# Six-axis handling robot with a gripper for battery modules

**Who needs it**
- Battery pack plants that move long, heavy modules between pallets, test stands and pack trays. People can't lift them safely, and the stations stand all round the robot.
- We build the arm, and system integrators sell and install it. Most add a tool of their own, so the arm must also work without this gripper.

**Volume**
- 4,000 arms a year.
- About 50 sets a year of this gripper and its supply lines.

**What it must do**
- Carry 210 kg at the tool flange, gripper included.
- Reach at least 2.4 m from the base's turning axis to the wrist centre, and serve stations all round with no dead angle.
- Turn at 90°/s or more on the three main axes, 120°/s on the first two wrist axes and 180°/s at the flange.
- Return to a taught point within ±0.1 mm.
- Keep its pose, and know its position, after a power cut.
- Keep hold of the module if air or current fails.
- If control fails, be caught mechanically at the ends of the main axes' travel, from full speed with full load.

**The module**
- 1,480 × 96 × 153 mm, 43 kg, with live busbars on top.
- One long side has an 8.5 mm handling hole in each end plate, 1,452 mm apart and 11 mm below the top.

**Fits and limits**
- Tool flange to ISO 9409-1-125-6-M10.
- Bolts to a concrete floor with M20 anchors. The fixed base, with its sockets, stays within 950 × 700 mm in plan.
- Arm, gripper and supply lines together: at most 1,300 kg.
- 400 V three-phase, 2.5 kW on average. Air at 6 bar.
- Sealed to IP54.

Processes and suppliers are open.

---

## What 210 kg asks of the shoulder and elbow

The payload weighs 2,060 N. I set the shoulder 312 mm ahead of the turning axis, the lower arm at 1,075 and the forearm at 1,280 with a 225 offset. With the arm leaning 76° forward, the wrist centre is 312 + 1,075 sin 76° + √(1,280² + 225²) = 2,655 mm out.

The flange lies 215 beyond the wrist. With the forearm level, the payload alone puts 2,060 × 1.495 = 3,080 N m on J3. With the links' estimated weights it is about 4,400. J2 bears the same plus about 5,800 sin J2, so some 10,000 N m at 76°.

## Springs instead of a larger shoulder drive

A reducer for 10,000 N m would be nearly twice the one I want. A counterweight for half of that, on a half-metre lever, would weigh over 1,000 kg. So a spring balancer swings between the turret's rear arms and pulls on a pin 210 mm behind the shoulder.

Three nested springs give 31.4 + 19.5 + 9.8, about 61 N/mm (Gd⁴/8D³n each). They pull with 12.8 kN when the arm is upright and 24.7 kN after 196 mm of stroke. At 76° the lever is 209 mm, so the balancer takes 5,160 N m. With the load ahead, the worst remainder comes near 40° and is also about 5,160. With the arm leaning 43° back and the forearm level behind it, about 5,290 remain, against J2's rated 5,400.

## Wrist motors over the elbow

Motors in the wrist would make a simpler drive. But three of 13 kg, moved 1.18 m forward, add 39 × 9.81 × 1.18 = 450 N m, and J2 has only 110 to spare. They therefore sit over the elbow, behind the forearm, and drive three nested shafts of 45, 30 and 15 mm. Bevel pairs turn the corners in the wrist. A bronze bush halfway along steadies the inner shaft, which runs at 3,000 rpm.

## Six drives

Each joint has a bought cycloidal reducer whose own bearings carry the link, and a servo motor with a brake. The main motors give 30 N m, the wrist motors 12 N m.

| Axis | Ratio | Rated N m | Speed |
|---|---|---|---|
| J1 | 186 | 3,100 | 120°/s |
| J2 | 221 | 5,400 | 105°/s |
| J3 | 213 | 5,300 | 110°/s |
| J4 | 158 | 1,360 | 140°/s |
| J5 | 159 | 1,360 | 140°/s |
| J6 | 98 | 735 | 220°/s |

J3's motor turns fastest: 110/6 × 213 = 3,905 rpm, of 4,000 allowed. J1 has no weight to lift. The stretched, laden arm has an estimated 3,000 kg m², which the peak of 7,750 N m would bring to full speed in 0.8 s if the motor can hold it that long.

For J5 I take all 113 kg of gripper and module at the module's centre, 0.68 m from the axis. That is 755 N m, well inside 1,360. J4 bears as much with J5 bent to 90°. The same centre lies up to 0.24 m off J6's axis, so J6 needs about 270 of its 735 N m.

## Castings for the links

The links are hollow, carry bearing seats and have to be stiff. At 4,000 a year, sand casting over cores suits them. Welded boxes would need long seams and stress relief before machining. The castings get 2° of draft and 3 mm of stock on machined faces.

The base is cast iron. Turret, lower arm, balancer shell and wrist are ductile iron, since they take shock and bending. Elbow housing and forearm are aluminium A356, because their weight loads both J2 and J3. The forearm's thinnest tube is 154 outside and 136 inside. There, 500 mm from J3, payload and an 85 kg wrist bend it with about 2,700 N m, or 19 MPa. Both aluminium castings go out for T6 before machining.

Spur gears are hobbed from 16MnCr5 and case-hardened. Shafts are cut from ground stock, pins and flanges are turned, and covers are laser-cut sheet. The encoder caps, 24,000 a year, are moulded.

## Stopping an axis that turns more than a circle

To leave no dead angle, J1 turns ±185°. A fixed lug would block it before a full turn. Instead, a pin under the turret pushes a slider along a curved track on the base, until the slider meets a steel crush tube.

At peak drive torque the pin pushes with 7,750 / 0.256 = 30 kN, which the tube withstands. It is sized to fold at about 85 kN over 80 mm, taking 6.8 kJ. The laden arm at full speed holds an estimated 6.6 kJ. The tube is then replaced.

J2 and J3 have rubber buffers 2° beyond their travel.

## Cables through the turning joints

All lines rise through a 72 mm pipe on J1's axis. A slack turn in the base puts 1.2 m of harness between the cleats, so 185° of swing twists it by 154° a metre. Outside the arm, the harness makes loose loops past shoulder and elbow and lies in a channel between them.

The gripper's air line and cable run in a 54 mm conduit. A spring retractor above the forearm pays out 250 mm as the wrist moves and draws the slack back.

Each motor's encoder counts on from a battery on the base when the cabinet is off.

## Holding the module

At about 50 sets a year, the gripper is built from laser-cut plate, sawn sections and bought cylinders, with no moulds or patterns. The module rests on two forks, and two pins enter its handling holes. Two hooked arms clamp it. Each 50 mm cylinder gives 1,180 N on a 47 mm lever, which becomes 680 N at the pads, 81 mm from the pivot. Together they press with 1,360 N on a module that weighs 422 N.

Each cylinder has a spring-applied rod lock that needs air to open. Phenolic pads keep 12 mm of unbroken insulation between busbars and metal.

## Building and servicing it

Pipe, J1 reducer and stop go on the base, and the turret is lowered over them. J2's drive, the balancer and the lower arm follow, then the elbow with J3. Forearm, nested shafts and wrist body are joined on a bench and go on next, then the rear motors. The rest of the wrist follows in groups built on a bench, where shims set its bevel gears. Harness and covers complete the arm.

Two lock nuts on the balancer's rod hold the springs squeezed, so the shell's screws never hold the preload during assembly. Grease ports serve every gear room, and four eye bolts in the base lift the robot.

## Check against the brief

- **Payload, 210 kg:** not shown yet. By the estimated masses, with its centre at the flange, J2 uses up to 5,290 of 5,400 N m with the forearm level, and about 50 more with it tilted by 9°. The 60 left are used up once a full load's centre lies 60 / 2,060 = 0.03 m ahead of the flange, so a tool that reaches further must carry less. As 1 % in hand is less than the estimates can be trusted, the links must be weighed before release; if J2 then exceeds its rating, the balancer needs stronger springs.
- **Reach, 2.4 m, all round:** met, 2,655 mm and 370° of swing.
- **Speeds:** the ratios allow 105°/s on the slowest main axis, 140°/s on J4 and J5, and 220°/s at the flange. Under full load they are to be tested: at 90°/s J2 needs up to 5,340 × 1.57 / 0.85 = 9.9 kW from its 5 kW motor. The motor's torque curve must first allow that overload at 3,315 rpm, or J2 needs a larger motor.
- **Repeatability, ±0.1 mm:** to be tested. Play in J1's first gear pair alone is 0.12 / 114 / 51 × 2,655 = 0.055 mm at the wrist.
- **Pose and position after a power cut:** brakes and battery-backed encoders are there for both; to be tested. J2's brake must be rated to hold at least 5,340 / 221 = 24 N m.
- **Grip without air or current:** provided by the rod locks; to be tested.
- **Full-speed end stops:** J1 misses the target, with only 3 % of energy in hand for the arm alone. Motor and gears hold some 0.7 kJ more, which the brake must take, and the drive must be switched off. If it pushed on at its peak, it would add 30 kN × 80 mm = 2.4 kJ, more than the tube can take. Before release, J1 needs a longer crushing stroke, over which the drive also pushes for longer: at 85 kN, (6.6 + 0.7) / (85 − 30) = 0.133 m, or 11.3 kJ, plus a reserve for the estimated inertia, proved by a crash test. J2 and J3 miss the target, as their buffers take an overrun but not a full-speed hit. Before release, both need stops that absorb such a hit from the laden arm, with the drive still pushing. None of these changes is in the model yet: it still has the 80 mm crushing stroke on J1 and only the rubber buffers on J2 and J3.
- **Module:** met at nominal sizes; forks and pads fit its 96 × 153 mm, and 8 mm pins stand 1,452 mm apart, 11 mm below its top. Pin and hole spacing may differ by 0.5 mm at most, so the buyer must still tell us the holes' tolerance.
- **Flange and floor:** met. The flange has the standard's six M10 threads on 125 mm, so the arm also works with other tools. The base has holes for eight M20 anchors, and takes 848 × 610 mm of the 950 × 700 allowed, with its sockets and battery box.
- **Mass, 1,300 kg:** met by the estimate of 1,160 kg.
- **Supply:** 400 V and 6 bar met; the 2.5 kW average is to be tested on a real cycle.
- **IP54:** to be tested.

Some other weak spots stay open. The conduit's ring at the flange can meet the J4 reducer, so the controller must keep J5 and J6 out of some positions; if the integrators, whom I have yet to ask, need these, the ring must move. With J3 at −180° only about 220 mm of the retractor's stroke is usable, so the conduit needs a longer loop or the controller a limit there. The bearing opposite J5's reducer sees an estimated 14.4 kN at J4's peak, against a static rating of 14 to 16, depending on the maker. The wrist needs a stronger bearing there, or a lower peak torque on J4. Base and stop track are reamed together, as are hand housing and wrist cheek, so each pair must be replaced together.

design.py (build123d, millimetres) builds the pieces and their assembly, and ends with product, the parts list, where each made piece names the folder of its shop programs. Part 1 of 6:

FILE: design.py
"""Six-axis handling robot for 210 kg, with its dress pack and a gripper for battery modules.

Each link is drawn in a frame of its own: x forward, y to the robot's left, z up.
"""
import functools
import math
from collections import defaultdict, namedtuple

from build123d import *


# ---------------------------------------------------------------- axes
SHOULDER_X, SHOULDER_Z = 312, 670
ARM_LENGTH, ELBOW_OFFSET, FOREARM_LENGTH, FLANGE_X = 1075, 225, 1280, 215
POSE = {"J1": 0, "J2": -12, "J3": 0, "J4": -5, "J5": 87, "J6": 19}
LIMITS = {"J1": (-185, 185), "J2": (-60, 76), "J3": (-180, 79), "J4": (-360, 360), "J5": (-125, 125), "J6": (-360, 360)}
OVERRUN = 2  # the hard stops of J1 to J3 lie so far past both limits
SPEEDS = {"J1": 120, "J2": 105, "J3": 110, "J4": 140, "J5": 140, "J6": 220}

# ---------------------------------------------------------------- shop sizes
STOCK, DRAFT, LEAD_IN, PILOT_DEPTH = 3, 2, 0.5, 4
PLAY, WIDE_PLAY, RING_GRIP, SMALL_RING_GRIP = 0.04, 0.1, 0.03, 0.025  # off a pilot, off a reducer's pilots (f7), and on a ball bearing's ring
EDGE_BREAK, PLATE_PLAY = 0.4, 1  # on cut edges that a hand meets, and in a slot for a rolled plate, whose thickness strays by 0.6
TIGHT = {15: 0.03, 20: 0.04, 30: 0.05, 45: 0.06, 50: 0.06, 76: 0.08, 100: 0.08, 142: 0.15}  # interference of a press fit, by diameter
CORD, GLAND_DEPTH, GLAND_WIDTH = 2.5, 2, 3.3  # O-rings, squeezed 20 % in a groove filled to 75 %
DRIVEN, OVERSIZE, LIP_SQUEEZE = 0.06, 0.03, 0.8  # on a thin bush or cup before it is driven in, on a reamer for a running dowel, and off a seal's lip
PITCH = {3: 0.5, 4: 0.7, 5: 0.8, 6: 1, 8: 1.25, 10: 1.5, 12: 1.75, 16: 2, 20: 2.5, 24: 3}
CLEAR = {3: 3.4, 4: 4.5, 5: 5.5, 6: 6.6, 8: 9, 10: 11, 12: 13.5, 16: 17.5, 20: 22}
HEAD = {3: (5.5, 2.5), 4: (7, 3), 5: (8.5, 4), 6: (10, 5), 8: (13, 6), 10: (16, 8), 12: (18, 10), 16: (24, 14), 20: (30, 17)}  # ISO 4762: head, key
KEY_WIDTH, KEY_SUNK, SHORT_KEY, J6_KEY, LONG_KEY = 5, 3, 12, 16, 25  # DIN 6885 A, on all wrist shafts
CIRCLIP = {15: (14.3, 1, 18.5), 20: (19, 1.2, 23.5), 30: (29.2, 1.5, 33.8), 45: (44, 1.5, 48.6)}  # DIN 471, and on the thin tubes snap rings SW; by shaft: groove, thickness, mean outside
BORE_CLIP, PINION_CLIP, GROOVE_PLAY = (58, 2, 48), (32.8, 1.2, 29.3), 0.1  # DIN 472 for a bore of 55, snap ring SB for one of 32: groove, thickness, inside
SHIM, SHIM_OUTSIDE = 0.5, {15: 21, 20: 28, 30: 42}  # DIN 988, behind each bevel gear; picked in steps of 0.05 to set its cone
WASHER = (10.5, 20, 2)  # ISO 7089, 300 HV, under the heads that bear on the aluminium forearm

# ---------------------------------------------------------------- drives
# Cycloidal reducers, from the output face: flange, body and carrier diameters, height, the flange's two faces, the case's bolt circle, count and thread,
# the carrier's thread, its bore, the cranks' circle, the input gear, ratio, kilograms, rated N m
Reducer = namedtuple("Reducer", "flange body carrier height low high circle bolts bolt screw bore cranks sun ratio kg torque")
REDUCER = {
    "J1": Reducer(440, 370, 330, 150, 17, 92, 410, 36, 12, 16, 82, 200, 110, 51, 80, 3100),
    "J2": Reducer(325, 272, 240, 125, 18, 48, 300, 24, 12, 16, 48, 136, 56, 221, 57, 5400),
    "J3": Reducer(284, 232, 208, 165, 19, 59, 260, 24, 12, 12, 48, 120, 54, 213, 50, 5300),
    "J4": Reducer(224, 186, 172, 95, 19, 47, 206, 18, 8, 8, 40, 100, 52, 101, 17, 1400),
    "J5": Reducer(244, 200, 184, 85, 22, 49, 224, 16, 8, 8, 25, 96, 28, 81, 18, 1400),
    "J6": Reducer(200, 160, 136, 68, 26, 48, 182, 12, 8, 8, 25, 72, 26, 69, 10, 780),
}
CASE_RING_AT, ECCENTRIC, LOBES = 4, 1.2, 29
SPIGOT_LENGTH = {axis: 18 if axis == "J1" else 9 for axis in REDUCER}  # J1's centres the turret before the centre gear's bearing enters it
INPUT_BEARING = {"J1": (125, 13), "J4": (52, 7), "J5": (42, 9), "J6": (42, 9)}  # outside and width: in the carriers, one round each hollow input gear and two behind each bevel wheel
GREASE_BORE = {"J4": 48, "J5": 38}  # through these carriers and their open input bearings the grease reaches the wrist's outlet
INPUT_NOSE, INPUT_WEB, INPUT_GAP, DRAW_BOLT, DRAW_BOLT_HOLE = 46, 10, 2, 12, 28  # the input gears of J2 and J3 are bolted into the motor shaft's centre hole, DIN 332 DS
CARRIER_RING = {"J1": 88, "J2": 150, "J3": 107, "J4": 110, "J5": 110}  # bore of the O-ring in the output face
END_COVER, END_COVER_GRIP = 7, 0.3  # width and oversize of the cover seal in the J6 carrier's bore
# Servo motors: square, length, flange thickness, pilot, bolt circle, thread, shaft, its shoulder, hub, key and circlip, the encoder's cap, kilograms, rating
Motor = namedtuple("Motor", "square length flange pilot circle bolt shaft shoulder hub key clip cap kg rating")
MOTOR = {
    "Main": Motor(174, 215, 19, 114.3, 200, 12, 32, 25, 35, 10, 1.5, 146, 30, "5 kW 30 N m 4000 rpm"),
    "Wrist": Motor(130, 170, 14, 110, 145, 8, 24, 46, 30, 8, 1.2, 100, 13, "2.5 kW 12 N m 4000 rpm"),
}
MOTOR_WALL, INPUT_COLLAR = 29, 8  # the main motors' screw holes end blind, 3 short of the grease; the input gears of J2 and J3 reach back to the shaft's shoulder
MOTOR_SEAT, CAP_BRIM, CAP_HEIGHT, CAP_WALL, CAP_ROOT, CAP_PORT = 6, 13, 42, 3, 2, 16
BOARD_SQUARE, BOARD_SCREWS, BOARD_RISE, BOARD_THICK = 50, 40, 9.5, 1.6
BOARD_PLUG = (0, -10)
MAGNET, MAGNET_RISE, MAGNET_SPIGOT = (6, 3), 7, 8  # 4 clear of the steel shaft and 1.4 under the angle sensor: 55 mT there
# Spur gears: module, teeth, face, bore, key, hub diameter, length over the hub; on the wrist's shafts they are keyed and shrunk on
Gear = namedtuple("Gear", "module teeth face bore key hub length")
J1_PINION, CENTRE_GEAR = Gear(2.5, 25, 25, 32, 10, 50, 35), Gear(2.5, 91, 25, 100, 10, 112, 27)
WRIST_PINION, J4_WHEEL, J5_WHEEL = Gear(2, 39, 16, 24, 8, 40, 30), Gear(2, 61, 14, 45 - TIGHT[45], 5, 0, 14), Gear(2, 61, 14, 30 - TIGHT[30], 5, 0, 14)
J6_PINION, J6_WHEEL = Gear(2, 26, 16, 24, 8, 40, 30), Gear(2, 31, 14, 15 - TIGHT[15], 5, 28, 18)
CROSS_GEAR, LAY_GEAR = Gear(2, 53, 13, 20 - TIGHT[20], 5, 36, 28), Gear(2, 43, 13, 15 - TIGHT[15], 5, 28, 28)
# J6's three are warmed to 170 C and drawn home by a thread in the shaft's end. The weakest fit holds 100 N m without its key, against a peak of 27
DRAW_THREAD, DRAW_THREAD_DEPTH = 5, 10
BACKLASH = 0.06  # off each gear. The flanks stay as hobbed and hardened, where a gear grinder would finish them
# Lapped bevel pairs, from the cones' apex: module, teeth, the mate's teeth, face, bore, hub diameter, the shoulder behind the shim
Bevel = namedtuple("Bevel", "module teeth mate face bore hub back")
J5_BEVEL_PINION, J5_BEVEL_WHEEL = Bevel(2.5, 22, 28, 10, 30, 42, 72), Bevel(2.5, 28, 22, 10, 20, 36, 49)
J6_BEVEL_PINION, J6_BEVEL_WHEEL = Bevel(2, 19, 23, 9, 15, 24, 38), Bevel(2, 23, 19, 9, 20, 30, 35)
BEARING = {"6002": (15, 32, 9), "6004": (20, 42, 12), "6006": (30, 55, 13), "6009": (45, 75, 16), "6820": (100, 125, 13), "6912": (60, 85, 13)}
BEARING_SEAT = {number: outside - (RING_GRIP if outside > 40 else SMALL_RING_GRIP) for number, (_, outside, _) in BEARING.items()}

# ---------------------------------------------------------------- base
BASE_LENGTH, BASE_WIDTH, FOOT_TOP, BASE_CEILING, BASE_TOP = 770, 610, 42, 195, 232  # footprint
BASE_BELL = [(0, 10), (590, 10), (580, 56, 14), (490, 120, 90), (436, 205, 60), (430, BASE_TOP + STOCK), (0, BASE_TOP + STOCK)]
BASE_HOLLOW = [(0, -10), (548, -10), (542, 48, 10), (456, 110, 90), (400, BASE_CEILING - STOCK, 16), (0, BASE_CEILING - STOCK)]
ANCHORS, ANCHOR_HOLE, ANCHOR_SEAT, EYE_BOLT, BASE_DOWEL = ((350, 205), (280, 270)), 24, 44, (345, 265), (300, 215)  # M20 anchors
PANEL_WIDTH, PANEL_HEIGHT, PANEL_Z, PANEL_SCREWS = 250, 140, 112, (114, 58)
PANEL_THICK, PANEL_SOCKETS, EARTH_AT, SOCKET_SCREWS, BATTERY_AT, BATTERY_SCREWS = 4, ((-33, -25), (-33, 25)), (50, 45), 21, 78, 46  # power, signals
INLET_CUTOUT, INLET_SCREWS, PANEL_OPENING = (56, 17.5), (65, 16), (102, 52)  # halves; heavy-duty connector housing, size 24B
FOAM, FOAM_SET = 3, 2  # gaskets under the panel and the junction box's lid, free and squeezed
TOOTHED_WASHER = (6.4, 11, 0.7)  # DIN 6798 A, under each earth terminal
PIPE_OUTER, PIPE_BORE, PIPE_FLANGE, PIPE_TOP = 80, 72, 100, 446
# J1 turns more than a full circle, so its pin pushes a slider along a curved track until that meets a crush tube
J1_STOP_ANGLE, J1_STOP_RADIUS, J1_STOP_SEAT, STOP_PIN, STOP_PIN_LENGTH, STOP_PIN_OUT = 10, 256, 200, 30, 80, 26
STOP_RADII, STOP_WALL, STOP_FLOOR, STOP_DEPTH, STOP_END_ARC, STOP_DOWEL = (225, 305), 12, 30, 54, 4.5, 20  # the channel leaves room for the folds
STOP_LEDGE, STOP_LEDGE_ARC = [(180, -116, 20), (302, -116, 24), (302, 116, 24), (180, 116, 20)], 66
STOP_SLIDER_ARC, STOP_SLIDER_HEIGHT, STOP_SLIDER_HEAD, STOP_PLAY, STOP_COVER_THICK = 14, 87, 26, 0.3, 5
# A tube bears the drive's peak of 30 kN unharmed and folds at 85 kN over 80 mm: 6.8 kJ, against 6.6 of the stretched, laden arm at full speed. It is renewed after a crash
CRUSH_TUBE, CRUSH_WALL, CRUSH_ARC, CRUSH_RADIUS, CRUSH_PIN, CRUSH_PIN_IN = 40, 2.5, 25, 257.5, 8, 12

# ---------------------------------------------------------------- turret
DISC_DIAMETER, DISC_BOTTOM, DISC_TOP, DOME_TOP, J1_MOTOR_Z = 524, 320, 370, 440, 445
GEAR_ROOF = J1_MOTOR_Z - MOTOR_WALL
CENTRE_BOSS, CENTRE_FLOAT = 150, 0.3  # round the centre gear's upper bearing, and its end float
J1_COVERED = ((-25, 35), (235, 305), (165, 195))  # arcs of the bolt circle under pedestal, motor and right rear arm
SHOULDER_HUB, SHOULDER_BACK, SHOULDER_FACE, J2_MOTOR_Y = 352, -42, 86, -54
HUB_BOSS_Y, HUB_BOSS_ANGLE, PEDESTAL_RECESS, PEDESTAL_RECESS_X = 14, 35, (-48, -4, 376, 418), 245
PEDESTAL = [(340, 70, 252, -76, 98), (400, 95, 256, -62, 88), (460, 128, 292, -46, 81), (520, 150, 362, -38, 78), (600, 170, 430, -35, 76)]  # z, x from, to, y from, to
# Cored from the right, between the dome's top and the shoulder hub; the walls before and behind the pocket carry J1's torque
PEDESTAL_POCKET, PEDESTAL_FLOOR, PEDESTAL_FILLET = [(180, 442, 20), (228, 442, 20), (276, 494, 18), (196, 520, 20)], 46, 8
PEDESTAL_BAY, BAY_FLOOR = (120, 215, -20, 55), 366  # its foot is cored from J1's gear room, and so stays a closed box
TRUNNION_X, TRUNNION_Z, BALANCER_Y, REAR_ARM_GAP, REAR_ARM_THICK, REAR_ARM_BACK = -345, 660, 160, 290, 40, -270
REAR_ARM_HEAD = [(-308, 716, 50), (-402, 716, 50), (-392, 530, 90), (REAR_ARM_BACK, 420, 40), (REAR_ARM_BACK, DISC_BOTTOM + 2)]
LEFT_REAR_ARM = [(52, DISC_BOTTOM + 2), (52, 385, 30), (-60, 455, 150), *REAR_ARM_HEAD]
RIGHT_REAR_ARM = [(-150, DISC_BOTTOM + 2), (-150, 470, 80), *REAR_ARM_HEAD]
REAR_ARM_PANEL = [(-30, 385, 8), (-300, 615, 10), (-355, 580, 12), (-350, 540, 30), (-236, 432, 30), (-236, 385, 12)]
WING = [(54, 347, 30), (REAR_ARM_BACK + 2, 347, 12), (REAR_ARM_BACK + 2, -27, 12), (0, -27), (128, 200)]
STOP_ANGLE, STOP_INNER, STOP_OUTER, STOP_HALF, BUMPER_THICK = 68, 184, 234, 32, 12
POCKET_WIDTH, POCKET_HEIGHT, POCKET_WALL, POCKET_LENGTH, POCKET_SCREWS, POCKET_EAR_Z = 240, 100, 5, 100, ((-22, 43), (22, 43)), 385
SIDE_POCKET_X, SIDE_POCKET_SCREWS, SPACER_THICK, SPACER_LENGTH = 40, ((-13, 0), (13, 0)), 30, 66  # the right-hand pocket is screwed on through its eye
POCKET_EAR = [(-255, POCKET_EAR_Z), (-362, POCKET_EAR_Z, 8), (-362, 530), (-345, 520), (-255, 430)]

# ---------------------------------------------------------------- balancer, from its trunnions
BALANCER_OUTER, BALANCER_BORE, BALANCER_BACK, BALANCER_MOUTH, BALANCER_SCREWS = 280, 244, -138, 260, 262
PIN_RADIUS, PIN_DIAMETER, PIN_FLANGE, PIN_SCREWS, PIN_BOSS = 210, 40, 84, 62, (186, 250)
PISTON_AT, PISTON_THICK, PISTON_WEB, ROD_DIAMETER, EYE_NECK, EYE_WIDTH = -95, 14, 15, 40, 60, 44
# Nested springs, 61 N/mm in all, 12.8 kN with the arm upright and 24.7 kN at full stroke: wire, outside, coils, free length, hand
Spring = namedtuple("Spring", "wire outside coils free hand")
SPRINGS = {"Outer": Spring(20, 236, 5, 565, "right"), "Second": Spring(16, 184, 7, 585, "left"), "Inner": Spring(12, 140, 10, 610, "right")}
SPRING_GRADE = "54SiCr6, quenched and tempered to 1800 MPa"  # it works from 500 to 960 MPa, and is shot-peened and preset like a car's springs
SPRING_STEP = 8  # each is centred on a step of its own, in its bore by the plate and outside by the lid
# Two lock nuts KM 8 on the rod cage the springs between plate and lid, and stand clear of the lid at the shortest stroke
ROD_PITCH, ROD_THREAD, ROD_CHAMFER, CAGE_NUT, CAGE_NUT_THICK, CAGE_GAP = 1.5, 58, 1, 58, 9, 2

# ---------------------------------------------------------------- lower arm, from J2
ARM_HUB, ARM_HUB_FACE, ARM_DISH, ARM_HEAD, ARM_HEAD_FACE, ARM_HEAD_DISH, ARM_HEAD_RIM = 330, 100, 200, 276, 195, 268, 286
ARM_OUTER_Y, ARM_SLOPE, ARM_CORNER, ARM_WALL, ARM_PARTING, ARM_LAND = 314, 2, 26, 13, 196, 302
ARM_ROWS = [(0, 103, 160, 140), (130, 102, 165, 124), (260, 98, 163, 106), (390, 97, 150, 92), (520, 113, 134, 85),
            (650, 132, 120, 81), (790, 140, 110, 83), (930, 142, 122, 104), (1010, 142, 138, 122), (ARM_LENGTH, 142, 146, 127)]  # z, inner y, half widths inside and outside
ARM_RELIEF = {260: 15, 390: 23, 520: 8}  # z: how far the back is drawn in to clear the balancer
ARM_NOSE = [(-200, 222), (50, 250, 200), (205, ARM_LAND), (360, ARM_LAND), (360, 340), (-200, 340)]  # z, y
ARM_THROAT = [(945, 120), (1000, ARM_HEAD_FACE - STOCK), (1250, ARM_HEAD_FACE - STOCK), (1250, 120)]
ARM_MARK, ARM_MARK_Y = (137, 153, 6, 28), 254
# Behind J2's stop dog the inner wall is thickened from the hub to the front wall, and bears the drive's peak with the laden arm's weight
DOG_FOOT, DOG_FOOT_Y = [(0, 60), (170, 60), (170, 265), (0, 265, 50)], 132
CHANNEL, CHANNEL_WIDTH, CHANNEL_DEPTH, ARM_CORE_HOLES = (325, 915), 56, 46, (360, 740)
COVER_Z, COVER_SCREWS, LOW_BRACKET_Z, HIGH_BRACKET_Z, SADDLE_Z = 552, (52, 104), 195, 735, 925
J3_DOG, J3_LUG_ARC, J3_STOP_RADII, J3_STOP_Y = -9, 31, (148, 182), (108, 138)  # the elbow's front dog, and the arc of the arm's lug over its two buffers

# ---------------------------------------------------------------- elbow and forearm, from J3
ELBOW_FACE, ELBOW_LEFT, ELBOW_RIGHT, ELBOW_TOP, DRUM_BACK, J3_MOTOR_Y = 140, 124, -146, 360, 8, 1
GEARBOX_BACK, GEAR_ROOM, FOREARM_ROOT, FOREARM_NOSE, ROOT_FLANGE, ROOT_THICK, ROOT_SCREWS, ROOT_PILOT = 201, 216, 312, 975, 266, 18, 236, 200
GEAR_BOSS, GEAR_BOSS_RISE, PINION_ROOM = 80, 4, 81  # the boss closes the J4 motor's inner thread, and the pinion's bore stops short of the forearm's threads
ELBOW_WALL_X = 145
ELBOW_WALL = [(122, -118), (ELBOW_WALL_X, -118), (ELBOW_WALL_X, -10, 80), (268, 104), (215, 104), (122, 12, 60)]
ELBOW_WEB, ELBOW_WALL_LEFT = [(0, -132), (140, -116), (140, 0), (60, 0)], J3_STOP_Y[0] - 4
# The neck is as wide as the J3 drum and sweeps up into the J6 motor's pad: 40 MPa at J3's rated torque, 100 at its peak
ELBOW_NECK = [(30, 114), (160, 132, 28), (160, 190), (250, 190), (250, 100), (130, -10), (60, 0)]
NECK_RIB, NECK_RIB_RISE = [(186, 58, 5), (198, 58, 5), (218, 128, 70), (186, 174, 5), (176, 167, 5), (205, 126, 58)], 7
NECK_POCKET, NECK_WEB = [(92, 94, 5), (194, 94, 5), (130, 30, 5)], 38  # from its right side
ELBOW_BOSSES, ELBOW_DRAIN = ((-40, -74), (22, -74)), (24, -36)
FOREARM_SKIN = [(ROOT_FLANGE, 332), (190, 334, 12), (160, 385, 120), (154, 500, 300), (154, 860, 60), (200, 905, 30), (204, 946, 5), (234, 948, 4)]
FOREARM_PADS = [(775, 100, 92), (630, 110, 85), (450, 70, 83)]  # x, length, height over the axis
GEAR_PLANE = {"J4": 277, "J5": 255, "J6": 235}  # front faces of the input gears
SHAFT_ENDS = {"J4": (258, 925), "J5": (237, 1230.5), "J6": (204.5, 1262.5)}
NEEDLE_SEAT, NEEDLE_WIDTH = {15: 21, 30: 37}, 12  # HK 1512 and HK 3012, by shaft
ROOT_DOWEL, ROOT_DOWEL_LENGTH, ROOT_DOWEL_IN, ROOT_DOWEL_ANGLE = 8, 28, 10, 45  # a round dowel places the forearm, and a diamond pin clocks it
DIAMOND_LAND, DIAMOND_PLAY, DIAMOND_GRIP = 1.2, 0.03, 0.02  # its hole may lie 0.1 nearer or further, and its shank alone holds it
RETAINER_OUTER, RETAINER_BORE, RETAINER_THICK, RETAINER_SCREWS = 102, 68, 3, 88  # behind the outer shaft's bearing
SIDE_PLATE_THICK, POST_X, POST_SQUARE, POST_HEIGHT, POST_SCREWS, RAIL_CLAMPS = 6, 256, 100, 118, (30, 62), (80, 538)
SIDE_PLATE_SCREWS, GUARD_SCREWS, BOX_SCREWS = ((222, 300), (222, 245), (268, 245)), ((-70, -102), (-10, -102)), ((211, 128), (236, 128), (211, 178), (236, 178))

# ---------------------------------------------------------------- wrist, from its centre
WRIST_NECK = [(194, -230), (128, -228.5, 8), (122, -205, 30), (102, -165, 80), (92, -130, 80), (92, 0), (0, 0)]
WRIST_FLANGE, BARREL, BARREL_BORE, BARREL_END, TILT_FLANGE, TILT_FACE, TILT_SEAT = -232, 108, 74, 92, 200, -54, -34
BARREL_SEAL, BARREL_SEAL_WIDTH, BARREL_SHOULDER = 90, 8, 70  # the lip seal, and the floor of the bearing that carries the hand's left side
LAY_X, CASE_FACE, CASE_FLOOR, SPUR_TOP, CASE_TOP, COVER_THICK = 96, 95, 110, 125, 129, 6
CASE_RADII, CASE_TRUNNION, CASE_SPIGOT, CASE_SCREWS = (68, 56), 60, 44, 25
HAND_BACK, CHEEK_END, CHEEK_HALF, CHEEK_THICK, CHEEK_ROW = 124, 150, 92, 16, (138, (-66, -51, -36, 36, 51, 66))
OUTLET_SEAT, OUTLET_SUNK = 15, 2  # spot faces under the screws that close the grease outlets
TOOL_DIAMETER, TOOL_CIRCLE, TOOL_BORE, TOOL_THICK = 160, 125, 80, 15  # ISO 9409-1-125-6-M10

# ---------------------------------------------------------------- gripper: x towards the module, y along it
GRIPPER_X, GRIPPER_TILT, COLUMN, COLUMN_WALL, COLUMN_FLANGE = 200, 50, 100, 5, 15
DECK_TOP, DECK_THICK, BEAM_X, BEAM_WIDTH, BEAM_HEIGHT, BEAM_WALL, BEAM_ENDS = -20, 12, 175, 90, 60, 8, (-610, 915)
# A cylinder's 1,180 N on a lever of 47 press the pads down with 680 N; two pins in the end plates hold the module endwise
CLAMP_Y, CLAMP_PIVOT, CLAMP_EYE, CLAMP_THICK, CYLINDER_X, CYLINDER_BORE, CLAMP_STROKE = (-510, 551), (205, 56), (240, 103), 15, 40, 50, 36
MODULE_X, MODULE_Y, MODULE_Z, CELLS, PAD_THICK = (235, 331), (-582, 898), (-130, 23), 10, 12
CLAMP_OUTLINE = [(193, 44, 11), (193, 68, 11), (213, 78, 8), (220, 125, 18), (260, 125, 18), (268, 84, 14), (385, 80, 24), (385, -26, 20), (360, -46, 10),
                 (MODULE_X[1] + PAD_THICK, -46, 3), (MODULE_X[1] + PAD_THICK, MODULE_Z[1] + PAD_THICK, 4), (236, MODULE_Z[1] + PAD_THICK, 4), (226, 44, 8)]
# The pads straddle the arm and are screwed from the side: their whole thickness lies unbroken between the busbars and any metal
PAD_LENGTH, PAD_WIDTH, PAD_CHEEK, PAD_SCREWS = 46, 27, 14, 13
STAND_THICK, STAND_BEND, STAND_FOOT, STAND_HALF, STAND_GAP, STAND_POINTS = 6, 8, 32, 34, 66, [(20, -23), (20, 23)]
FORK_Y, BUFFER_Y, HOOD_Y, VALVE_Y, DUCT_POST_Y, HUB_Y = (-300, 425), (-475, 610), (-195, 365), (-245, 250), (-130, 130), (-345, -420)
SENSOR_Y, DECK_SCREW_Y = (-370, 30, 130, 230, 760), (-570, -450, -180, -60, 60, 180, 310, 570)
SENSOR_Z, SENSOR_GAP, END_PLATE, LOCATOR, LOCATOR_IN = 12, 1, 20, 8, 6
DUCT_X, DUCT_Z, DUCT_SIZE, DUCT_WALL, LID_SKIRT = 104, 110, (76, 38, 540), 2.5, 8

# ---------------------------------------------------------------- dress pack
CONDUIT, HARNESS, CLAMP_RISE, CLAMP_SCREWS, SADDLE_SCREWS = 54, 38, 44, 24, 42
POWER_LEAD, SIGNAL_LEAD, DRESS_LINE, HOSE, LOOP_COVER = 14, 7, 10, 30, 64
# Cleats grip all that crosses J1 on both sides of the pipe. A slack turn in the base puts 1.2 m between them: 155 degrees of twist a metre
CLEATS = {"Base": (DRESS_LINE, DRESS_LINE, POWER_LEAD, SIGNAL_LEAD, HARNESS, POWER_LEAD, SIGNAL_LEAD), "Harness": (HARNESS,),
          "Front": (POWER_LEAD, SIGNAL_LEAD), "Rear": (DRESS_LINE, DRESS_LINE, POWER_LEAD, SIGNAL_LEAD)}
SLACK_TOP, SLACK_RADIUS, SLACK_BENDS = 230, 124, ((74, 35), (130, 31), (176, 49), (206, 199), (19, 84))  # from the pipe down: the side each bend turns to, and its angle
HARNESS_LANE, HARNESS_BEND, HARNESS_PAD = -6, 116, 8  # it rises at the pipe's far side, and leaves it clear of the bush at three diameters' radius
CLEAT_RISE, CLEAT_WEB, CLEAT_FOOT, CLEAT_HALF = 62, 4, 8, 12
SLIDER_LENGTH, RETRACT_STROKE, TRACK_SCREWS = 30, 250, ((130, 0), (480, 0))
DRESS_TURN, DRESS_ROD, DRESS_ROD_AT, DRESS_RING_AT, DRESS_REACH, DRESS_TILT, BALL_TILT = 34, 30, (-42, 45), 235, 105, 30, 22


# ================================================================ planes and patterns
WAYS = {"+X": (1, 0, 0), "-X": (-1, 0, 0), "+Y": (0, 1, 0), "-Y": (0, -1, 0), "+Z": (0, 0, 1), "-Z": (0, 0, -1)}
CENTRE = ((0, 0),)


def facing(way, x=0, y=0, z=0, across=None):
    """The plane through a point that looks that way."""
    return Plane((x, y, z), x_dir=across or ((0, 1, 0) if way[1] == "X" else (1, 0, 0)), z_dir=WAYS[way])


def spun(plane, angle):
    return Plane(plane.location * Rot(0, 0, angle))


def over(plane, points=CENTRE, z=0):
    """A plane at each point, z above the given one and looking the same way."""
    return [Plane(plane.location * Pos(u, v, z)) for u, v in points]


def under(plane, points=CENTRE, z=0):
    """The same, looking the other way."""
    return [Plane(p.location * Rot(180, 0, 0)) for p in over(plane, points, z)]


def polar(radius, angle):
    return radius * math.cos(math.radians(angle)), radius * math.sin(math.radians(angle))


def circle_of(diameter, count, start=0):
    return [polar(diameter / 2, start + 360 * k / count) for k in range(count)]


def groups_of(diameter, middles, count, step):
    return [polar(diameter / 2, middle + step * (k - (count - 1) / 2)) for middle in middles for k in range(count)]


def corners(u, v, at=(0, 0)):
    return [(at[0] + a * u, at[1] + b * v) for a, b in ((-1, -1), (1, -1), (1, 1), (-1, 1))]


def frame_of(u0, u1, v0, v1, radius=0):
    return [(u0, v0, radius), (u1, v0, radius), (u1, v1, radius), (u0, v1, radius)]


def octagon(square, diagonal, radius=0):
    half, short = square / 2, diagonal / math.sqrt(2) - square / 2
    quarter = [(half, -short), (half, short), (short, half), (-short, half)]
    return [(s * u, s * v, radius) for s in (1, -1) for u, v in quarter]


# ================================================================ sketches and features
def outline(plane, points):
    """A sketch through corners (u, v) or (u, v, radius); one that is drawn already is only placed."""
    if isinstance(points, Face):
        return points.moved(plane.location)
    flat = [Vector(p[0], p[1]) for p in points]
    if sum(a.cross(b).Z for a, b in zip(flat, flat[1:] + flat[:1])) < 0:
        points, flat = points[::-1], flat[::-1]
    bends = []
    for k, corner in enumerate(flat):
        radius = points[k][2] if len(points[k]) > 2 else 0
        back, on = ((flat[i % len(flat)] - corner).normalized() for i in (k - 1, k + 1))
        half = math.acos(max(-1, back.dot(on))) / 2
        bends.append([corner + back * radius / math.tan(half), corner + (back + on).normalized() * (radius / math.sin(half) - radius),
                      corner + on * radius / math.tan(half)] if radius else [corner])
    edges = []
    for bend, following in zip(bends, bends[1:] + bends[:1]):
        edges += [Edge.make_three_point_arc(*bend)] if len(bend) == 3 else []
        edges += [Edge.make_line(bend[-1], following[0])] if (bend[-1] - following[0]).length > 1e-6 else []
    return Face(Wire(edges)).moved(plane.location)


def sector(plane, radii, arc, corner=0):
    """A sketch of a part of a ring, evenly about the plane's +x."""
    inner, outer = ([polar(radius, k * side * arc / 2) for k in (-1, 0, 1)] for radius, side in zip(radii, (-1, 1)))
    face = Face(Wire([Edge.make_three_point_arc(*outer), Edge.make_line(outer[2], inner[0]), Edge.make_three_point_arc(*inner), Edge.make_line(inner[2], outer[0])]))
    return (face.fillet_2d(corner, face.vertices()) if corner else face).moved(plane.location)


def slab(plane, points, z0, z1, taper=0, mode=Mode.ADD):
    """Extrudes an outline from z0 to z1 of its plane."""
    extrude(outline(plane.offset(z0), points), amount=z1 - z0, taper=taper, mode=mode)


def soft_slab(plane, points, z0, z1, radius, taper=0):
    """The same, with the edges of both faces rounded."""
    with BuildPart() as block:
        slab(plane, points, z0, z1, taper)
        ends = block.faces().filter_by(plane)
        fillet(ends.edges(), radius)
    add(block.part)


def turn(plane, rows, mode=Mode.ADD):
    """Revolves rows of (diameter, z) or (diameter, z, radius) about the plane's normal."""
    section = outline(Plane(plane.location * Plane.XZ.location), [(row[0] / 2, *row[1:]) for row in rows])
    revolve(section, Axis(plane.origin, plane.z_dir), mode=mode)


def drum(plane, diameter, z0, z1, bore=0, mode=Mode.ADD):
    turn(plane, [(bore, z0), (diameter, z0), (diameter, z1), (bore, z1)], mode)


# A machined feature. Its planes look at the tool: they are the floor of a seat or pad, and the mouth of a hole.
Cut = namedtuple("Cut", "kind at size depth inner", defaults=(0,))
EDGES = {"rim": (1, -1), "mouth": (-1, -1), "far rim": (1, 1)}  # the way that a broken edge runs from its face: outward, and toward the tool


def faced(at, diameter, depth=STOCK + 1, inner=0):
    """A round flat or spot face."""
    return Cut("face", at, diameter, depth, inner)


def seat(at, diameter, depth, inner=0):
    """An H7 bore with a lead-in."""
    return Cut("seat", at, diameter, depth, inner)


def spigot(at, diameter, depth, around):
    """A pilot that is left standing, with a lead-in."""
    return Cut("spigot", at, around, depth, diameter)


def backed(at, diameter, inner):
    """The far side of a flange, where the screws' heads bear."""
    return Cut("back", at, diameter, STOCK + 1, inner)


def broken(at, diameter, where="rim"):
    """The edge of a machined face: round its "rim", at a bore's "mouth", or on the "far rim" of a flange."""
    return Cut(where, at, diameter, EDGE_BREAK)


def pad(at, width, height, depth=STOCK + 1, radius=11):
    return Cut("pad", at, (width, height), depth, radius)


def swept(at, radii, arc, depth=STOCK + 1, radius=11):
    """A flat or channel along an arc about the plane's origin."""
    return Cut("sweep", at, (radii, arc), depth, radius)


def grooved(at, diameter, width, inner):
    """A turned groove for a circlip."""
    return Cut("groove", at, diameter, width, inner)


def slit(at, length, height, width):
    """A saw cut, open toward the plane's +x."""
    return Cut("slit", at, (length, height), width)


def drilled(at, diameter, depth):
    return Cut("drill", at, diameter, depth)


def reamed(at, diameter, depth):
    return Cut("ream", at, diameter, depth)


def tapped(at, thread, depth, pitch=0):
    """pitch: only for a fine thread."""
    return Cut("tap", at, thread, depth, pitch)


def pilot_hole(cut):
    """Diameter and full depth of the drill that opens a hole."""
    if cut.kind == "tap":
        pitch = cut.inner or PITCH[cut.size]
        return cut.size - pitch, cut.depth + 2 * pitch
    return (round(cut.size, 1) - (0.25 if cut.size > 13 else 0.15), cut.depth + 1) if cut.kind == "ream" else (cut.size, cut.depth)


def room_of(cut):
    """What one feature takes away."""
    size, depth, inner = cut.size, cut.depth, cut.inner
    with BuildPart() as room:
        if cut.kind in ("pad", "slit"):
            slab(Plane.XY, frame_of(-size[0] / 2, size[0] / 2, -size[1] / 2, size[1] / 2, inner), 0, depth)
        elif cut.kind == "sweep":
            extrude(sector(Plane.XY, *size, inner), amount=depth)
        elif cut.kind in ("face", "groove"):
            drum(Plane.XY, size, 0, depth, inner)
        elif cut.kind == "back":
            drum(Plane.XY, size, -depth, 0, inner)
        elif cut.kind in EDGES:
            outward, upward = EDGES[cut.kind]
            beyond = size + outward * STOCK
            turn(Plane.XY, [(size - outward * 2 * depth, 0), (beyond, 0), (beyond, upward * (depth + STOCK / 2))])
        elif cut.kind == "seat":
            turn(Plane.XY, [(inner, 0), (size, 0), (size, depth - LEAD_IN), (size + 2 * LEAD_IN, depth), (inner, depth)])
        elif cut.kind == "spigot":
            turn(Plane.XY, [(inner, 0), (size, 0), (size, depth), (inner - 2 * LEAD_IN, depth), (inner, depth - LEAD_IN)])
        else:
            drill, deep = pilot_hole(cut)
            wall = [(size, -depth), (drill, -depth), (drill, -deep)] if cut.kind == "tap" else [(size, -deep)]
            turn(Plane.XY, [(0, 0), (size, 0), *wall, (0, -deep - 0.3 * drill)])
    return room.part


def machine(cuts):
    rooms = [(room_of(cut), cut.at) for cut in cuts]
    if rooms:
        add([room.moved(plane.location) for room, planes in rooms for plane in planes], mode=Mode.SUBTRACT)


def machined(blank, cuts):
    with BuildPart() as piece:
        add(blank)
        machine(cuts)
    return piece.part


# A lathe piece along z: steps of (diameter, up to z) outside and inside, both from z = 0
Round = namedtuple("Round", "outside inside cuts", defaults=((), ()))


def stepped(steps, inward=1):
    """The profile of such steps, with a lead-in on each outer corner; a third number is a larger chamfer at the step's far end."""
    rows, z = [], 0
    for k, (diameter, end, *large) in enumerate(steps):
        def proud(i):
            return not 0 <= i < len(steps) or inward * (diameter - steps[i][0]) > 3 * LEAD_IN
        edge = large[0] if large else LEAD_IN
        rows += [(diameter - inward * 2 * LEAD_IN, z), (diameter, z + LEAD_IN)] if proud(k - 1) else [(diameter, z)]
        rows += [(diameter, end - edge), (diameter - inward * 2 * edge, end)] if proud(k + 1) else [(diameter, end)]
        z = end
    return rows


def turned(sizes):
    with BuildPart() as piece:
        inside = stepped(sizes.inside, -1) or [(0, 0), (0, sizes.outside[-1][1])]
        turn(Plane.XY, stepped(sizes.outside) + inside[::-1])
        machine(sizes.cuts)
    return piece.part


# A sheet piece: legs that follow each other along u, each bent by its angle from the one before; span is the bends' width along v
Sheet = namedtuple("Sheet", "thick legs span radius", defaults=(None, 0))
Leg = namedtuple("Leg", "length angle shape holes windows taps reams", defaults=(0, 0, None, (), (), (), ()))


def sized(points, size):
    return [(u, v, size) for u, v in points]


def plate(thick, shape, **features):
    return Sheet(thick, [Leg(shape=shape, **features)])


def leg_planes(sheet):
    """The underside of each leg, and where the bend before it begins."""
    here, found = Location(), []
    for leg in sheet.legs:
        rise = sheet.thick + sheet.radius if leg.angle > 0 else -sheet.radius
        begins, here = here, here * Pos(0, 0, rise) * Rot(0, -leg.angle, 0) * Pos(0, 0, -rise)
        found.append((Plane(here), Plane(begins), rise))
        here = here * Pos(leg.length, 0, 0)
    return found


def sheet_cuts(sheet):
    """The tapped and reamed holes, which are made after cutting and bending."""
    cuts = []
    for leg, (plane, _, _) in zip(sheet.legs, leg_planes(sheet)):
        cuts += [tapped(over(plane, [(u, v)], sheet.thick), size, sheet.thick + 2 * PITCH[size]) for u, v, size in leg.taps]
        cuts += [reamed(over(plane, [(u, v)], sheet.thick), size, sheet.thick + 1) for u, v, size in leg.reams]
    return cuts


def leg_sketch(sheet, leg):
    with BuildSketch() as sketch:
        add(outline(Plane.XY, leg.shape or frame_of(0, leg.length, *sheet.span)))
        for window in leg.windows:
            add(outline(Plane.XY, window), mode=Mode.SUBTRACT)
        for u, v, size in leg.holes:
            with Locations((u, v)):
                Circle(size / 2, mode=Mode.SUBTRACT)
    return sketch.sketch


def plate_outline(sheet):
    """With its windows."""
    return leg_sketch(sheet, sheet.legs[0]._replace(holes=())).face()


def broken_plate(sheet, cuts=()):
    """A flat piece that is too long to tumble."""
    with BuildPart() as piece:
        extrude(plate_outline(sheet), amount=sheet.thick)
        chamfer(piece.faces().filter_by(Plane.XY).edges(), EDGE_BREAK)
        for x, y, diameter in sheet.legs[0].holes:
            with Locations((x, y)):
                Hole(diameter / 2)
        machine([*sheet_cuts(sheet), *cuts])
    return piece.part


def folded(sheet, cuts=()):
    with BuildPart() as piece:
        for leg, (plane, begins, rise) in zip(sheet.legs, leg_planes(sheet)):
            if leg.angle:
                edge = outline(Plane(begins.location * Plane.YZ.location), frame_of(*sheet.span, 0, sheet.thick))
                revolve(edge, Axis(begins.offset(rise).origin, begins.y_dir * -leg.angle), abs(leg.angle))
            extrude(leg_sketch(sheet, leg).moved(plane.location), amount=sheet.thick, dir=plane.z_dir)
        machine([*sheet_cuts(sheet), *cuts])
    return piece.part


# Milled blocks: length, width and height from the middle of the underside, and their features
Block = namedtuple("Block", "size cuts")


def milled(block):
    with BuildPart() as piece:
        Box(*block.size, align=(Align.CENTER, Align.CENTER, Align.MIN))
        machine(block.cuts)
    return piece.part


Tube = namedtuple("Tube", "width height wall radius length cuts", defaults=((),))


def box_tube(tube):
    """A length of hollow section along z."""
    with BuildPart() as piece:
        with BuildSketch():
            RectangleRounded(tube.width, tube.height, tube.radius)
            RectangleRounded(tube.width - 2 * tube.wall, tube.height - 2 * tube.wall, tube.radius - tube.wall, mode=Mode.SUBTRACT)
        extrude(amount=tube.length)
        machine(tube.cuts)
    return piece.part


# ================================================================ where the drives sit
R1, R2, R3, R4, R5, R6 = REDUCER.values()
MAIN_MOTOR, WRIST_MOTOR = MOTOR.values()


def centres(a, b):
    return a.module * (a.teeth + b.teeth) / 2


# Each reducer's output face, looking at its input side, on the links that it joins
J1_FACE = facing("+Z", z=BASE_TOP - PILOT_DEPTH)
J2_ON_ARM = facing("-Y", y=ARM_HUB_FACE + PILOT_DEPTH)
J2_ON_TURRET = over(J2_ON_ARM, [(SHOULDER_X, SHOULDER_Z)])[0]
J3_ON_ELBOW = facing("-Y", y=ARM_HEAD_FACE + PILOT_DEPTH)
J3_ON_ARM = over(J3_ON_ELBOW, [(0, ARM_LENGTH)])[0]
J4_ON_FOREARM = facing("-X", FOREARM_NOSE + R4.high, 0, ELBOW_OFFSET)
J4_ON_WRIST = facing("-X", FOREARM_NOSE + R4.high - FOREARM_LENGTH)
J5_FACE = facing("-Y", y=TILT_FACE + PILOT_DEPTH)
J6_FACE = facing("-X", FLANGE_X - TOOL_THICK)
CASE_BOLTS = {axis: circle_of(r.circle, r.bolts, 180 / r.bolts) for axis, r in REDUCER.items()}
CASE_BOLTS["J1"] = [polar(R1.circle / 2, a) for a in range(330, -30, -360 // R1.bolts) if not any(low < a < high for low, high in J1_COVERED)]
CARRIER_BOLTS = {
    "J1": groups_of(280, (60, 180, 300), 6, 15),
    "J2": groups_of(190, (30, 150, 270), 7, 15.5),
    "J3": groups_of(180, (30, 150, 270), 6, 14) + groups_of(132, (30, 150, 270), 2, 20),
    "J4": groups_of(156, (0, 120, 240), 8, 11),
    "J5": groups_of(164, (0,), 10, 10) + groups_of(164, (120, 240), 4, 10),
    "J6": circle_of(100, 12, 15),
}
SIDE, ACROSS, ALONG = facing("-Y"), facing("+Y"), facing("+X")  # SIDE shows x and z, and its own z is -y
SHOULDER_AXIS, TRUNNION_AXIS = facing("+Y", SHOULDER_X, 0, SHOULDER_Z), facing("+Y", TRUNNION_X, BALANCER_Y, TRUNNION_Z)
FOREARM_AXIS = facing("+X", z=ELBOW_OFFSET)
J1_MOTOR = facing("-Z", 0, -centres(J1_PINION, CENTRE_GEAR), J1_MOTOR_Z, across=(-1, 0, 0))
J2_MOTOR = facing("+Y", SHOULDER_X, J2_MOTOR_Y, SHOULDER_Z, across=(0, 0, -1))
J3_MOTOR = facing("+Y", y=J3_MOTOR_Y, across=(-1, 0, 0))
MOTOR_SPREAD = 7 * 360 / J4_WHEEL.teeth  # whole teeth, so that the J4 pinion slides in through the J5 wheel
MOTOR_BEARING = {"J4": 180 - MOTOR_SPREAD, "J5": 180 + MOTOR_SPREAD, "J6": 0}
INPUT_GEARS = {"J4": (WRIST_PINION, J4_WHEEL), "J5": (WRIST_PINION, J5_WHEEL), "J6": (J6_PINION, J6_WHEEL)}
REAR_MOTOR = {axis: spun(over(FOREARM_AXIS, [polar(centres(*INPUT_GEARS[axis]), MOTOR_BEARING[axis])], GEAR_PLANE[axis] - WRIST_MOTOR.shoulder - WRIST_MOTOR.hub)[0], socket)
              for axis, socket in (("J4", 180), ("J5", 180), ("J6", 90))}


def motor_seat(plane, motor, opening, through):
    """Face, pilot, opening for the pinion and threads for one motor."""
    return [pad(under(plane), motor.square + 1, motor.square + 1), seat(under(plane, z=MOTOR_SEAT), motor.pilot, MOTOR_SEAT), faced(under(plane, z=through), opening, through - MOTOR_SEAT),
            tapped(under(plane, circle_of(motor.circle, 4, 45)), motor.bolt, 1.5 * motor.bolt + 1)]


def case_seat(plane, axis, outside, thread=0):
    """Face, spigot bore and threads for a reducer's case."""
    r, depth = REDUCER[axis], SPIGOT_LENGTH[axis] + 1
    cuts = [faced(under(plane, z=r.high), outside, inner=r.body - 42), seat(under(plane, z=r.high + depth), r.body, depth, r.body - 42)]
    return cuts + [tapped(under(plane, CASE_BOLTS[axis], r.high), r.bolt, thread)] * bool(thread)


def carrier_seat(plane, axis, outside, grip, opening):
    """Face, pilot recess and clearance holes for a reducer's carrier."""
    r = REDUCER[axis]
    return [faced(over(plane, z=PILOT_DEPTH), outside, inner=opening), seat(over(plane), r.carrier, PILOT_DEPTH, opening),
            drilled(over(plane, CARRIER_BOLTS[axis]), CLEAR[r.screw], grip + 1)]


def cleat_span(name):
    return sum(CLEATS[name]) + CLEAT_WEB * (len(CLEATS[name]) - 1)


def cleat_bore(name, k):
    """The axis of one of its cables."""
    return facing("+X", 0, sum(CLEATS[name][:k]) + k * CLEAT_WEB + (CLEATS[name][k] - cleat_span(name)) / 2, CLEAT_RISE)


def cleat_points(name):
    return [(0, side * (cleat_span(name) / 2 + 9)) for side in (-1, 1)]


# ================================================================ base
PANEL = facing("-X", -BASE_LENGTH / 2, 0, PANEL_Z)
ANCHOR_POINTS = [point for anchor in ANCHORS for point in corners(*anchor)]
EYE_SEATS = over(Plane.XY, corners(*EYE_BOLT), FOOT_TOP - 2)
CLEAT_SEATS = {"Base": facing("-Z", -231, 0.5, PANEL_Z + PANEL_OPENING[1], across=(-1, 0, 0)),
               "Harness": spun(facing("+Z", 0, HARNESS_LANE + HARNESS_BEND + CLEAT_HALF, DOME_TOP + HARNESS_PAD), 90),
               "Front": spun(facing("+Z", 86, -20, DOME_TOP), -35), "Rear": spun(facing("+Z", -105, -20, DOME_TOP), 180)}
BASE_EARTH = under(Plane.XY, [polar(140, 120)], BASE_CEILING)[0]
STOP_SEAT, STOP_MIDDLE = spun(Plane.XY.offset(J1_STOP_SEAT), J1_STOP_ANGLE + 180), sum(STOP_RADII) / 2
STOP_POINTS, STOP_DOWELS = [p for side in (-15, 15) for p in groups_of(2 * (STOP_MIDDLE + side), (0,), 3, 18)], groups_of(2 * STOP_MIDDLE, (0,), 2, 18)
BASE_CUTS = [
    pad(under(Plane.XY, corners(BASE_LENGTH / 2 - 70, BASE_WIDTH / 2 - 70)), 140, 140),
    *carrier_seat(J1_FACE, "J1", 440, BASE_TOP - BASE_CEILING, 50),
    broken(over(Plane.XY, z=BASE_TOP), BASE_BELL[-2][0] + 0.6),
    broken(over(Plane.XY, ANCHOR_POINTS + corners(*EYE_BOLT), FOOT_TOP), ANCHOR_SEAT, "mouth"),
    seat(over(J1_FACE, z=-6), PIPE_FLANGE, 6, 50),
    faced(under(Plane.XY, z=BASE_CEILING), 324, inner=236),
    faced(under(Plane.XY, z=BASE_CEILING), 96, inner=40),
    seat(over(Plane.XY, z=BASE_CEILING - 1), PIPE_BORE, J1_FACE.origin.Z - 5 - BASE_CEILING, 36),
    swept([STOP_SEAT], (STOP_RADII[0] - 2, STOP_RADII[1] + 10), STOP_LEDGE_ARC),
    tapped(over(STOP_SEAT, STOP_POINTS), 12, 21),
    reamed(over(STOP_SEAT, STOP_DOWELS), STOP_DOWEL, STOP_DOWEL),  # through the track
    tapped(over(CLEAT_SEATS["Base"], cleat_points("Base")) + [BASE_EARTH], 6, 14),
    faced(over(Plane.XY, ANCHOR_POINTS, FOOT_TOP - 2) + EYE_SEATS, ANCHOR_SEAT),
    drilled(over(Plane.XY, ANCHOR_POINTS, FOOT_TOP - 2), ANCHOR_HOLE, FOOT_TOP),
    drilled(over(Plane.XY, corners(*BASE_DOWEL), FOOT_TOP), 8, FOOT_TOP + 2 * STOCK),  # pilots for the dowels that are drilled on site
    drilled(over(Plane.XY, circle_of(190, 4), BASE_TOP + STOCK), 8, 46),  # drains under the reducer
    tapped(EYE_SEATS, 20, FOOT_TOP + 6),
    tapped(over(PANEL, corners(*PANEL_SCREWS)), 6, 12),
]

@functools.cache
def base_skin():
    x, y = BASE_LENGTH / 2, BASE_WIDTH / 2
    half = [(x, -y, 36), (x, -160, 30), (x - 70, -110, 40), (x - 70, 110, 40), (x, 160, 30), (x, y, 36)]
    with BuildPart() as base:
        slab(Plane.XY, half + [(-u, -v, r) for u, v, r in half], 4, FOOT_TOP, DRAFT)
        for u, v in corners(x - 70, y - 70):
            slab(facing("-Z", u, v), frame_of(-62, 62, -62, 62, 30), -4, STOCK, DRAFT)
        turn(Plane.XY, BASE_BELL)
        for angle in (38, 142, 218, 322):
            loft([outline(spun(Plane.XY.offset(z), angle), frame_of(180, reach, -half, half, 5)) for z, reach, half in ((30, 356, 13), (205, 216, 9))])
        loft([outline(Plane.XY.offset(z), frame_of(-x, -180, -wide, wide, 8)) for z, wide in ((4, 140), (190, 134))])  # connector box
        slab(STOP_SEAT, STOP_LEDGE, FOOT_TOP - 2 - J1_STOP_SEAT, STOCK, DRAFT)
    return base.part


@functools.cache
def base_casting():
    with BuildPart() as base:
        add(base_skin())
        turn(Plane.XY, BASE_HOLLOW, Mode.SUBTRACT)
        drum(Plane.XY, PIPE_BORE - 2 * STOCK, 150, 260, mode=Mode.SUBTRACT)
        slab(PANEL, sized(corners(*PANEL_OPENING), 14), -200, 1, mode=Mode.SUBTRACT)
    return base.part


def make_base():
    return machined(base_casting(), BASE_CUTS)


SOCKET_POINTS = [point for at in PANEL_SOCKETS for point in corners(*INLET_SCREWS, at)]
BATTERY_POINTS = [(BATTERY_AT, -BATTERY_SCREWS), (BATTERY_AT, BATTERY_SCREWS)]
CONNECTOR_PANEL = plate(PANEL_THICK, frame_of(-PANEL_WIDTH / 2, PANEL_WIDTH / 2, -PANEL_HEIGHT / 2, PANEL_HEIGHT / 2, 6), taps=sized(SOCKET_POINTS + BATTERY_POINTS, 4),
                        holes=sized([*corners(*PANEL_SCREWS), EARTH_AT], CLEAR[6]) + [(BATTERY_AT, 0, 16)], windows=[sized(corners(*INLET_CUTOUT, at), 2) for at in PANEL_SOCKETS])
PANEL_GASKET = plate(FOAM, CONNECTOR_PANEL.legs[0].shape, holes=sized(corners(*PANEL_SCREWS), CLEAR[6]), windows=[sized(corners(*PANEL_OPENING), 8)])
STOP_TRAVEL = round(LIMITS["J1"][1] + OVERRUN - 180 + STOP_SLIDER_ARC / 2 + math.degrees(math.asin(STOP_PIN / 2 / J1_STOP_RADIUS)), 1)
STOP_CHANNEL, STOP_CHANNEL_ARC = (STOP_RADII[0] + STOP_WALL, STOP_RADII[1] - STOP_WALL), STOP_SLIDER_ARC + 2 * (STOP_TRAVEL + CRUSH_ARC)
STOP_TOP, STOP_ARC = STOP_FLOOR + STOP_DEPTH, STOP_CHANNEL_ARC + 2 * STOP_END_ARC
STOP_HEADS = over(Plane.XY, STOP_POINTS, STOP_FLOOR - 13)
STOP_COVER_POINTS = [p for radius, side in zip(STOP_RADII, (1, -1)) for p in groups_of(2 * radius + side * STOP_WALL, (0,), 5, 24)]
CRUSH_LENGTH = 2 * CRUSH_RADIUS * math.tan(math.radians(CRUSH_ARC / 2))
CRUSH_AXES = [Plane(Rot(0, 0, side * (STOP_CHANNEL_ARC - CRUSH_ARC) / 2) * facing(outward, CRUSH_RADIUS, 0, STOP_FLOOR + CRUSH_TUBE / 2).location).offset(-CRUSH_LENGTH / 2)
              for side, outward in ((-1, "-Y"), (1, "+Y"))]
CRUSH_POINTS = [tuple(axis.offset(CRUSH_LENGTH - CRUSH_PIN_IN).origin)[:2] for axis in CRUSH_AXES]
CRUSH_CUTS = [reamed([facing("+Y", 0, CRUSH_TUBE / 2, CRUSH_LENGTH - CRUSH_PIN_IN)], CRUSH_PIN, CRUSH_TUBE + 1)]
STOP_TRACK_CUTS = [
    swept(under(Plane.XY) + over(Plane.XY, z=STOP_TOP), (STOP_RADII[0] - 5, STOP_RADII[1] + 5), STOP_ARC + 3),
    swept(over(Plane.XY, z=STOP_FLOOR), STOP_CHANNEL, STOP_CHANNEL_ARC, STOP_DEPTH, 7.5),
    faced(STOP_HEADS, 20, 13),
    drilled(STOP_HEADS, CLEAR[12], STOP_FLOOR - 12),
    reamed(over(Plane.XY, CRUSH_POINTS, STOP_FLOOR), CRUSH_PIN, STOP_FLOOR + 1),  # through, to drive the pins out
    tapped(over(Plane.XY, STOP_COVER_POINTS, STOP_TOP), 6, 14),
    reamed(over(Plane.XY, STOP_DOWELS, STOP_FLOOR), STOP_DOWEL, STOP_FLOOR + 1),  # and on into the base
]
STOP_HEAD_RADII = (J1_STOP_RADIUS - STOP_SLIDER_HEAD / 2, J1_STOP_RADIUS + STOP_SLIDER_HEAD / 2)
STOP_SLIDER_PLAN = ((STOP_CHANNEL[0] + STOP_PLAY, STOP_CHANNEL[1] - STOP_PLAY), STOP_SLIDER_ARC, 2)
STOP_SLIDER_CUTS = [swept(over(Plane.XY, z=STOP_DEPTH - STOP_PLAY), sorted((radius, radius + side * 28)), 2 * STOP_SLIDER_ARC, STOP_SLIDER_HEIGHT - STOP_DEPTH + 1)
                    for radius, side in zip(STOP_HEAD_RADII, (-1, 1))]
# The cover keeps slider and tubes in the track; in a crash the turret's underside holds the slider's heel down
STOP_COVER = plate(STOP_COVER_THICK, sector(Plane.XY, (STOP_RADII[0] - 2, STOP_RADII[1] + 2), STOP_ARC, 8), holes=sized(STOP_COVER_POINTS, CLEAR[6]),
                   windows=[sector(Plane.XY, (STOP_HEAD_RADII[0] - 1, STOP_HEAD_RADII[1] + 1), STOP_CHANNEL_ARC - 10, 3)])
STOP_PIN_SIZES = Round([(STOP_PIN + TIGHT[STOP_PIN], STOP_PIN_LENGTH, 1)])
CABLE_PIPE = Round([(PIPE_FLANGE + TIGHT[PIPE_FLANGE], 6), (PIPE_OUTER - PLAY, PIPE_TOP - BASE_TOP + 10, 2)], [(PIPE_BORE, PIPE_TOP - BASE_TOP + 10)])


def make_connector_panel():
    return folded(CONNECTOR_PANEL)


def make_panel_gasket():
    return folded(PANEL_GASKET)


def make_stop_slider():
    with BuildPart() as slider:
        extrude(sector(Plane.XY, *STOP_SLIDER_PLAN), amount=STOP_SLIDER_HEIGHT)
        machine(STOP_SLIDER_CUTS)
    return slider.part


def hanging_sector(radii, arc, depth):
    """From the rim of the track's casting downward, with draft."""
    rim = Plane.XY.offset(STOP_TOP + STOCK)
    with BuildPart() as block:
        extrude(sector(rim, radii, arc, 8), amount=-depth)
        draft(block.faces() - block.faces().filter_by(rim), rim, -DRAFT)
    return block.part


def stop_track_casting():
    with BuildPart() as track:
        add(hanging_sector(STOP_RADII, STOP_ARC, STOP_TOP + 2 * STOCK))
        add(hanging_sector((STOP_CHANNEL[0] + STOCK, STOP_CHANNEL[1] - STOCK), STOP_CHANNEL_ARC - 1.5, STOP_DEPTH), mode=Mode.SUBTRACT)
        fillet(track.faces().filter_by(Plane.XY).sort_by(Axis.Z)[1].edges(), STOCK)
    return track.part


def make_stop_track():
    return machined(stop_track_casting(), STOP_TRACK_CUTS)


def make_stop_cover():
    return broken_plate(STOP_COVER)


def make_stop_pin():
    return turned(STOP_PIN_SIZES)


def make_crush_tube():
    with BuildPart() as tube:
        drum(Plane.XY, CRUSH_TUBE, -CRUSH_TUBE, CRUSH_LENGTH + CRUSH_TUBE, CRUSH_TUBE - 2 * CRUSH_WALL)
        split(bisect_by=Plane(Rot(0, CRUSH_ARC / 2, 0)), keep=Keep.TOP)
        split(bisect_by=Plane(Pos(0, 0, CRUSH_LENGTH) * Rot(0, -CRUSH_ARC / 2, 0)), keep=Keep.BOTTOM)
        machine(CRUSH_CUTS)
    return tube.part


def make_cable_pipe():
    return turned(CABLE_PIPE)


# ================================================================ turret
REAR_ARM_OUT = REAR_ARM_GAP / 2 + REAR_ARM_THICK
TRUNNION_SEATS = over(TRUNNION_AXIS, z=REAR_ARM_OUT + 2) + under(TRUNNION_AXIS, z=-REAR_ARM_OUT - 2)
PIN_POINTS = circle_of(PIN_SCREWS, 4, 45)
# J2's stops, back and forward: the middle of the arm's dog as it meets each, and the side of it on which the buffer lies
J2_STOPS = [(spun(facing("-Y", SHOULDER_X, 0, SHOULDER_Z), STOP_ANGLE - limit + side * OVERRUN), side) for limit, side in zip(LIMITS["J2"], (1, -1))]
BUMPER_SEATS = [Plane(plane.location * Pos((STOP_INNER + STOP_OUTER) / 2, side * (STOP_HALF + BUMPER_THICK), -30) * Rot(90 * side, 0, 0)) for plane, side in J2_STOPS]
STOP_PIN_SEAT = under(Plane.XY, [polar(J1_STOP_RADIUS, J1_STOP_ANGLE)], DISC_BOTTOM + STOP_PIN_LENGTH - STOP_PIN_OUT)[0]
POCKET_SEATS = [facing("-Z", *spot, across=(-1, 0, 0)) for spot in ((REAR_ARM_BACK - 2 - POCKET_LENGTH / 2, 282, POCKET_EAR_Z), (-200, 270, DISC_BOTTOM))]
SIDE_POCKET_SEAT = facing("-Y", SIDE_POCKET_X, -DISC_DIAMETER / 2 - 1, POCKET_EAR_Z - POCKET_HEIGHT / 2)
FIRST_CLAMP = spun(facing("+Y", -265, BALANCER_Y + REAR_ARM_OUT, 490), -75)
CLAMP_POINTS = [(-CLAMP_SCREWS, 0), (CLAMP_SCREWS, 0)]
TURRET_NIPPLES = over(Plane.XY, [(-110, -85), (55, 125)], DOME_TOP) + under(SHOULDER_AXIS, circle_of(236, 4), SHOULDER_BACK)
TURRET_FIXTURE = under(Plane.XY, [polar(250, a) for a in (40, 80, 215, 250, 300, 325)], DISC_BOTTOM)  # holes to hold it on the table
CENTRE_GEAR_Z = J1_FACE.origin.Z + R1.height + 7
CENTRE_BEARING_Z = CENTRE_GEAR_Z + CENTRE_GEAR.length
CENTRE_MOUTH, CENTRE_SHOULDER = CENTRE_BEARING_Z - LEAD_IN, CENTRE_BEARING_Z + BEARING["6820"][2] + CENTRE_FLOAT
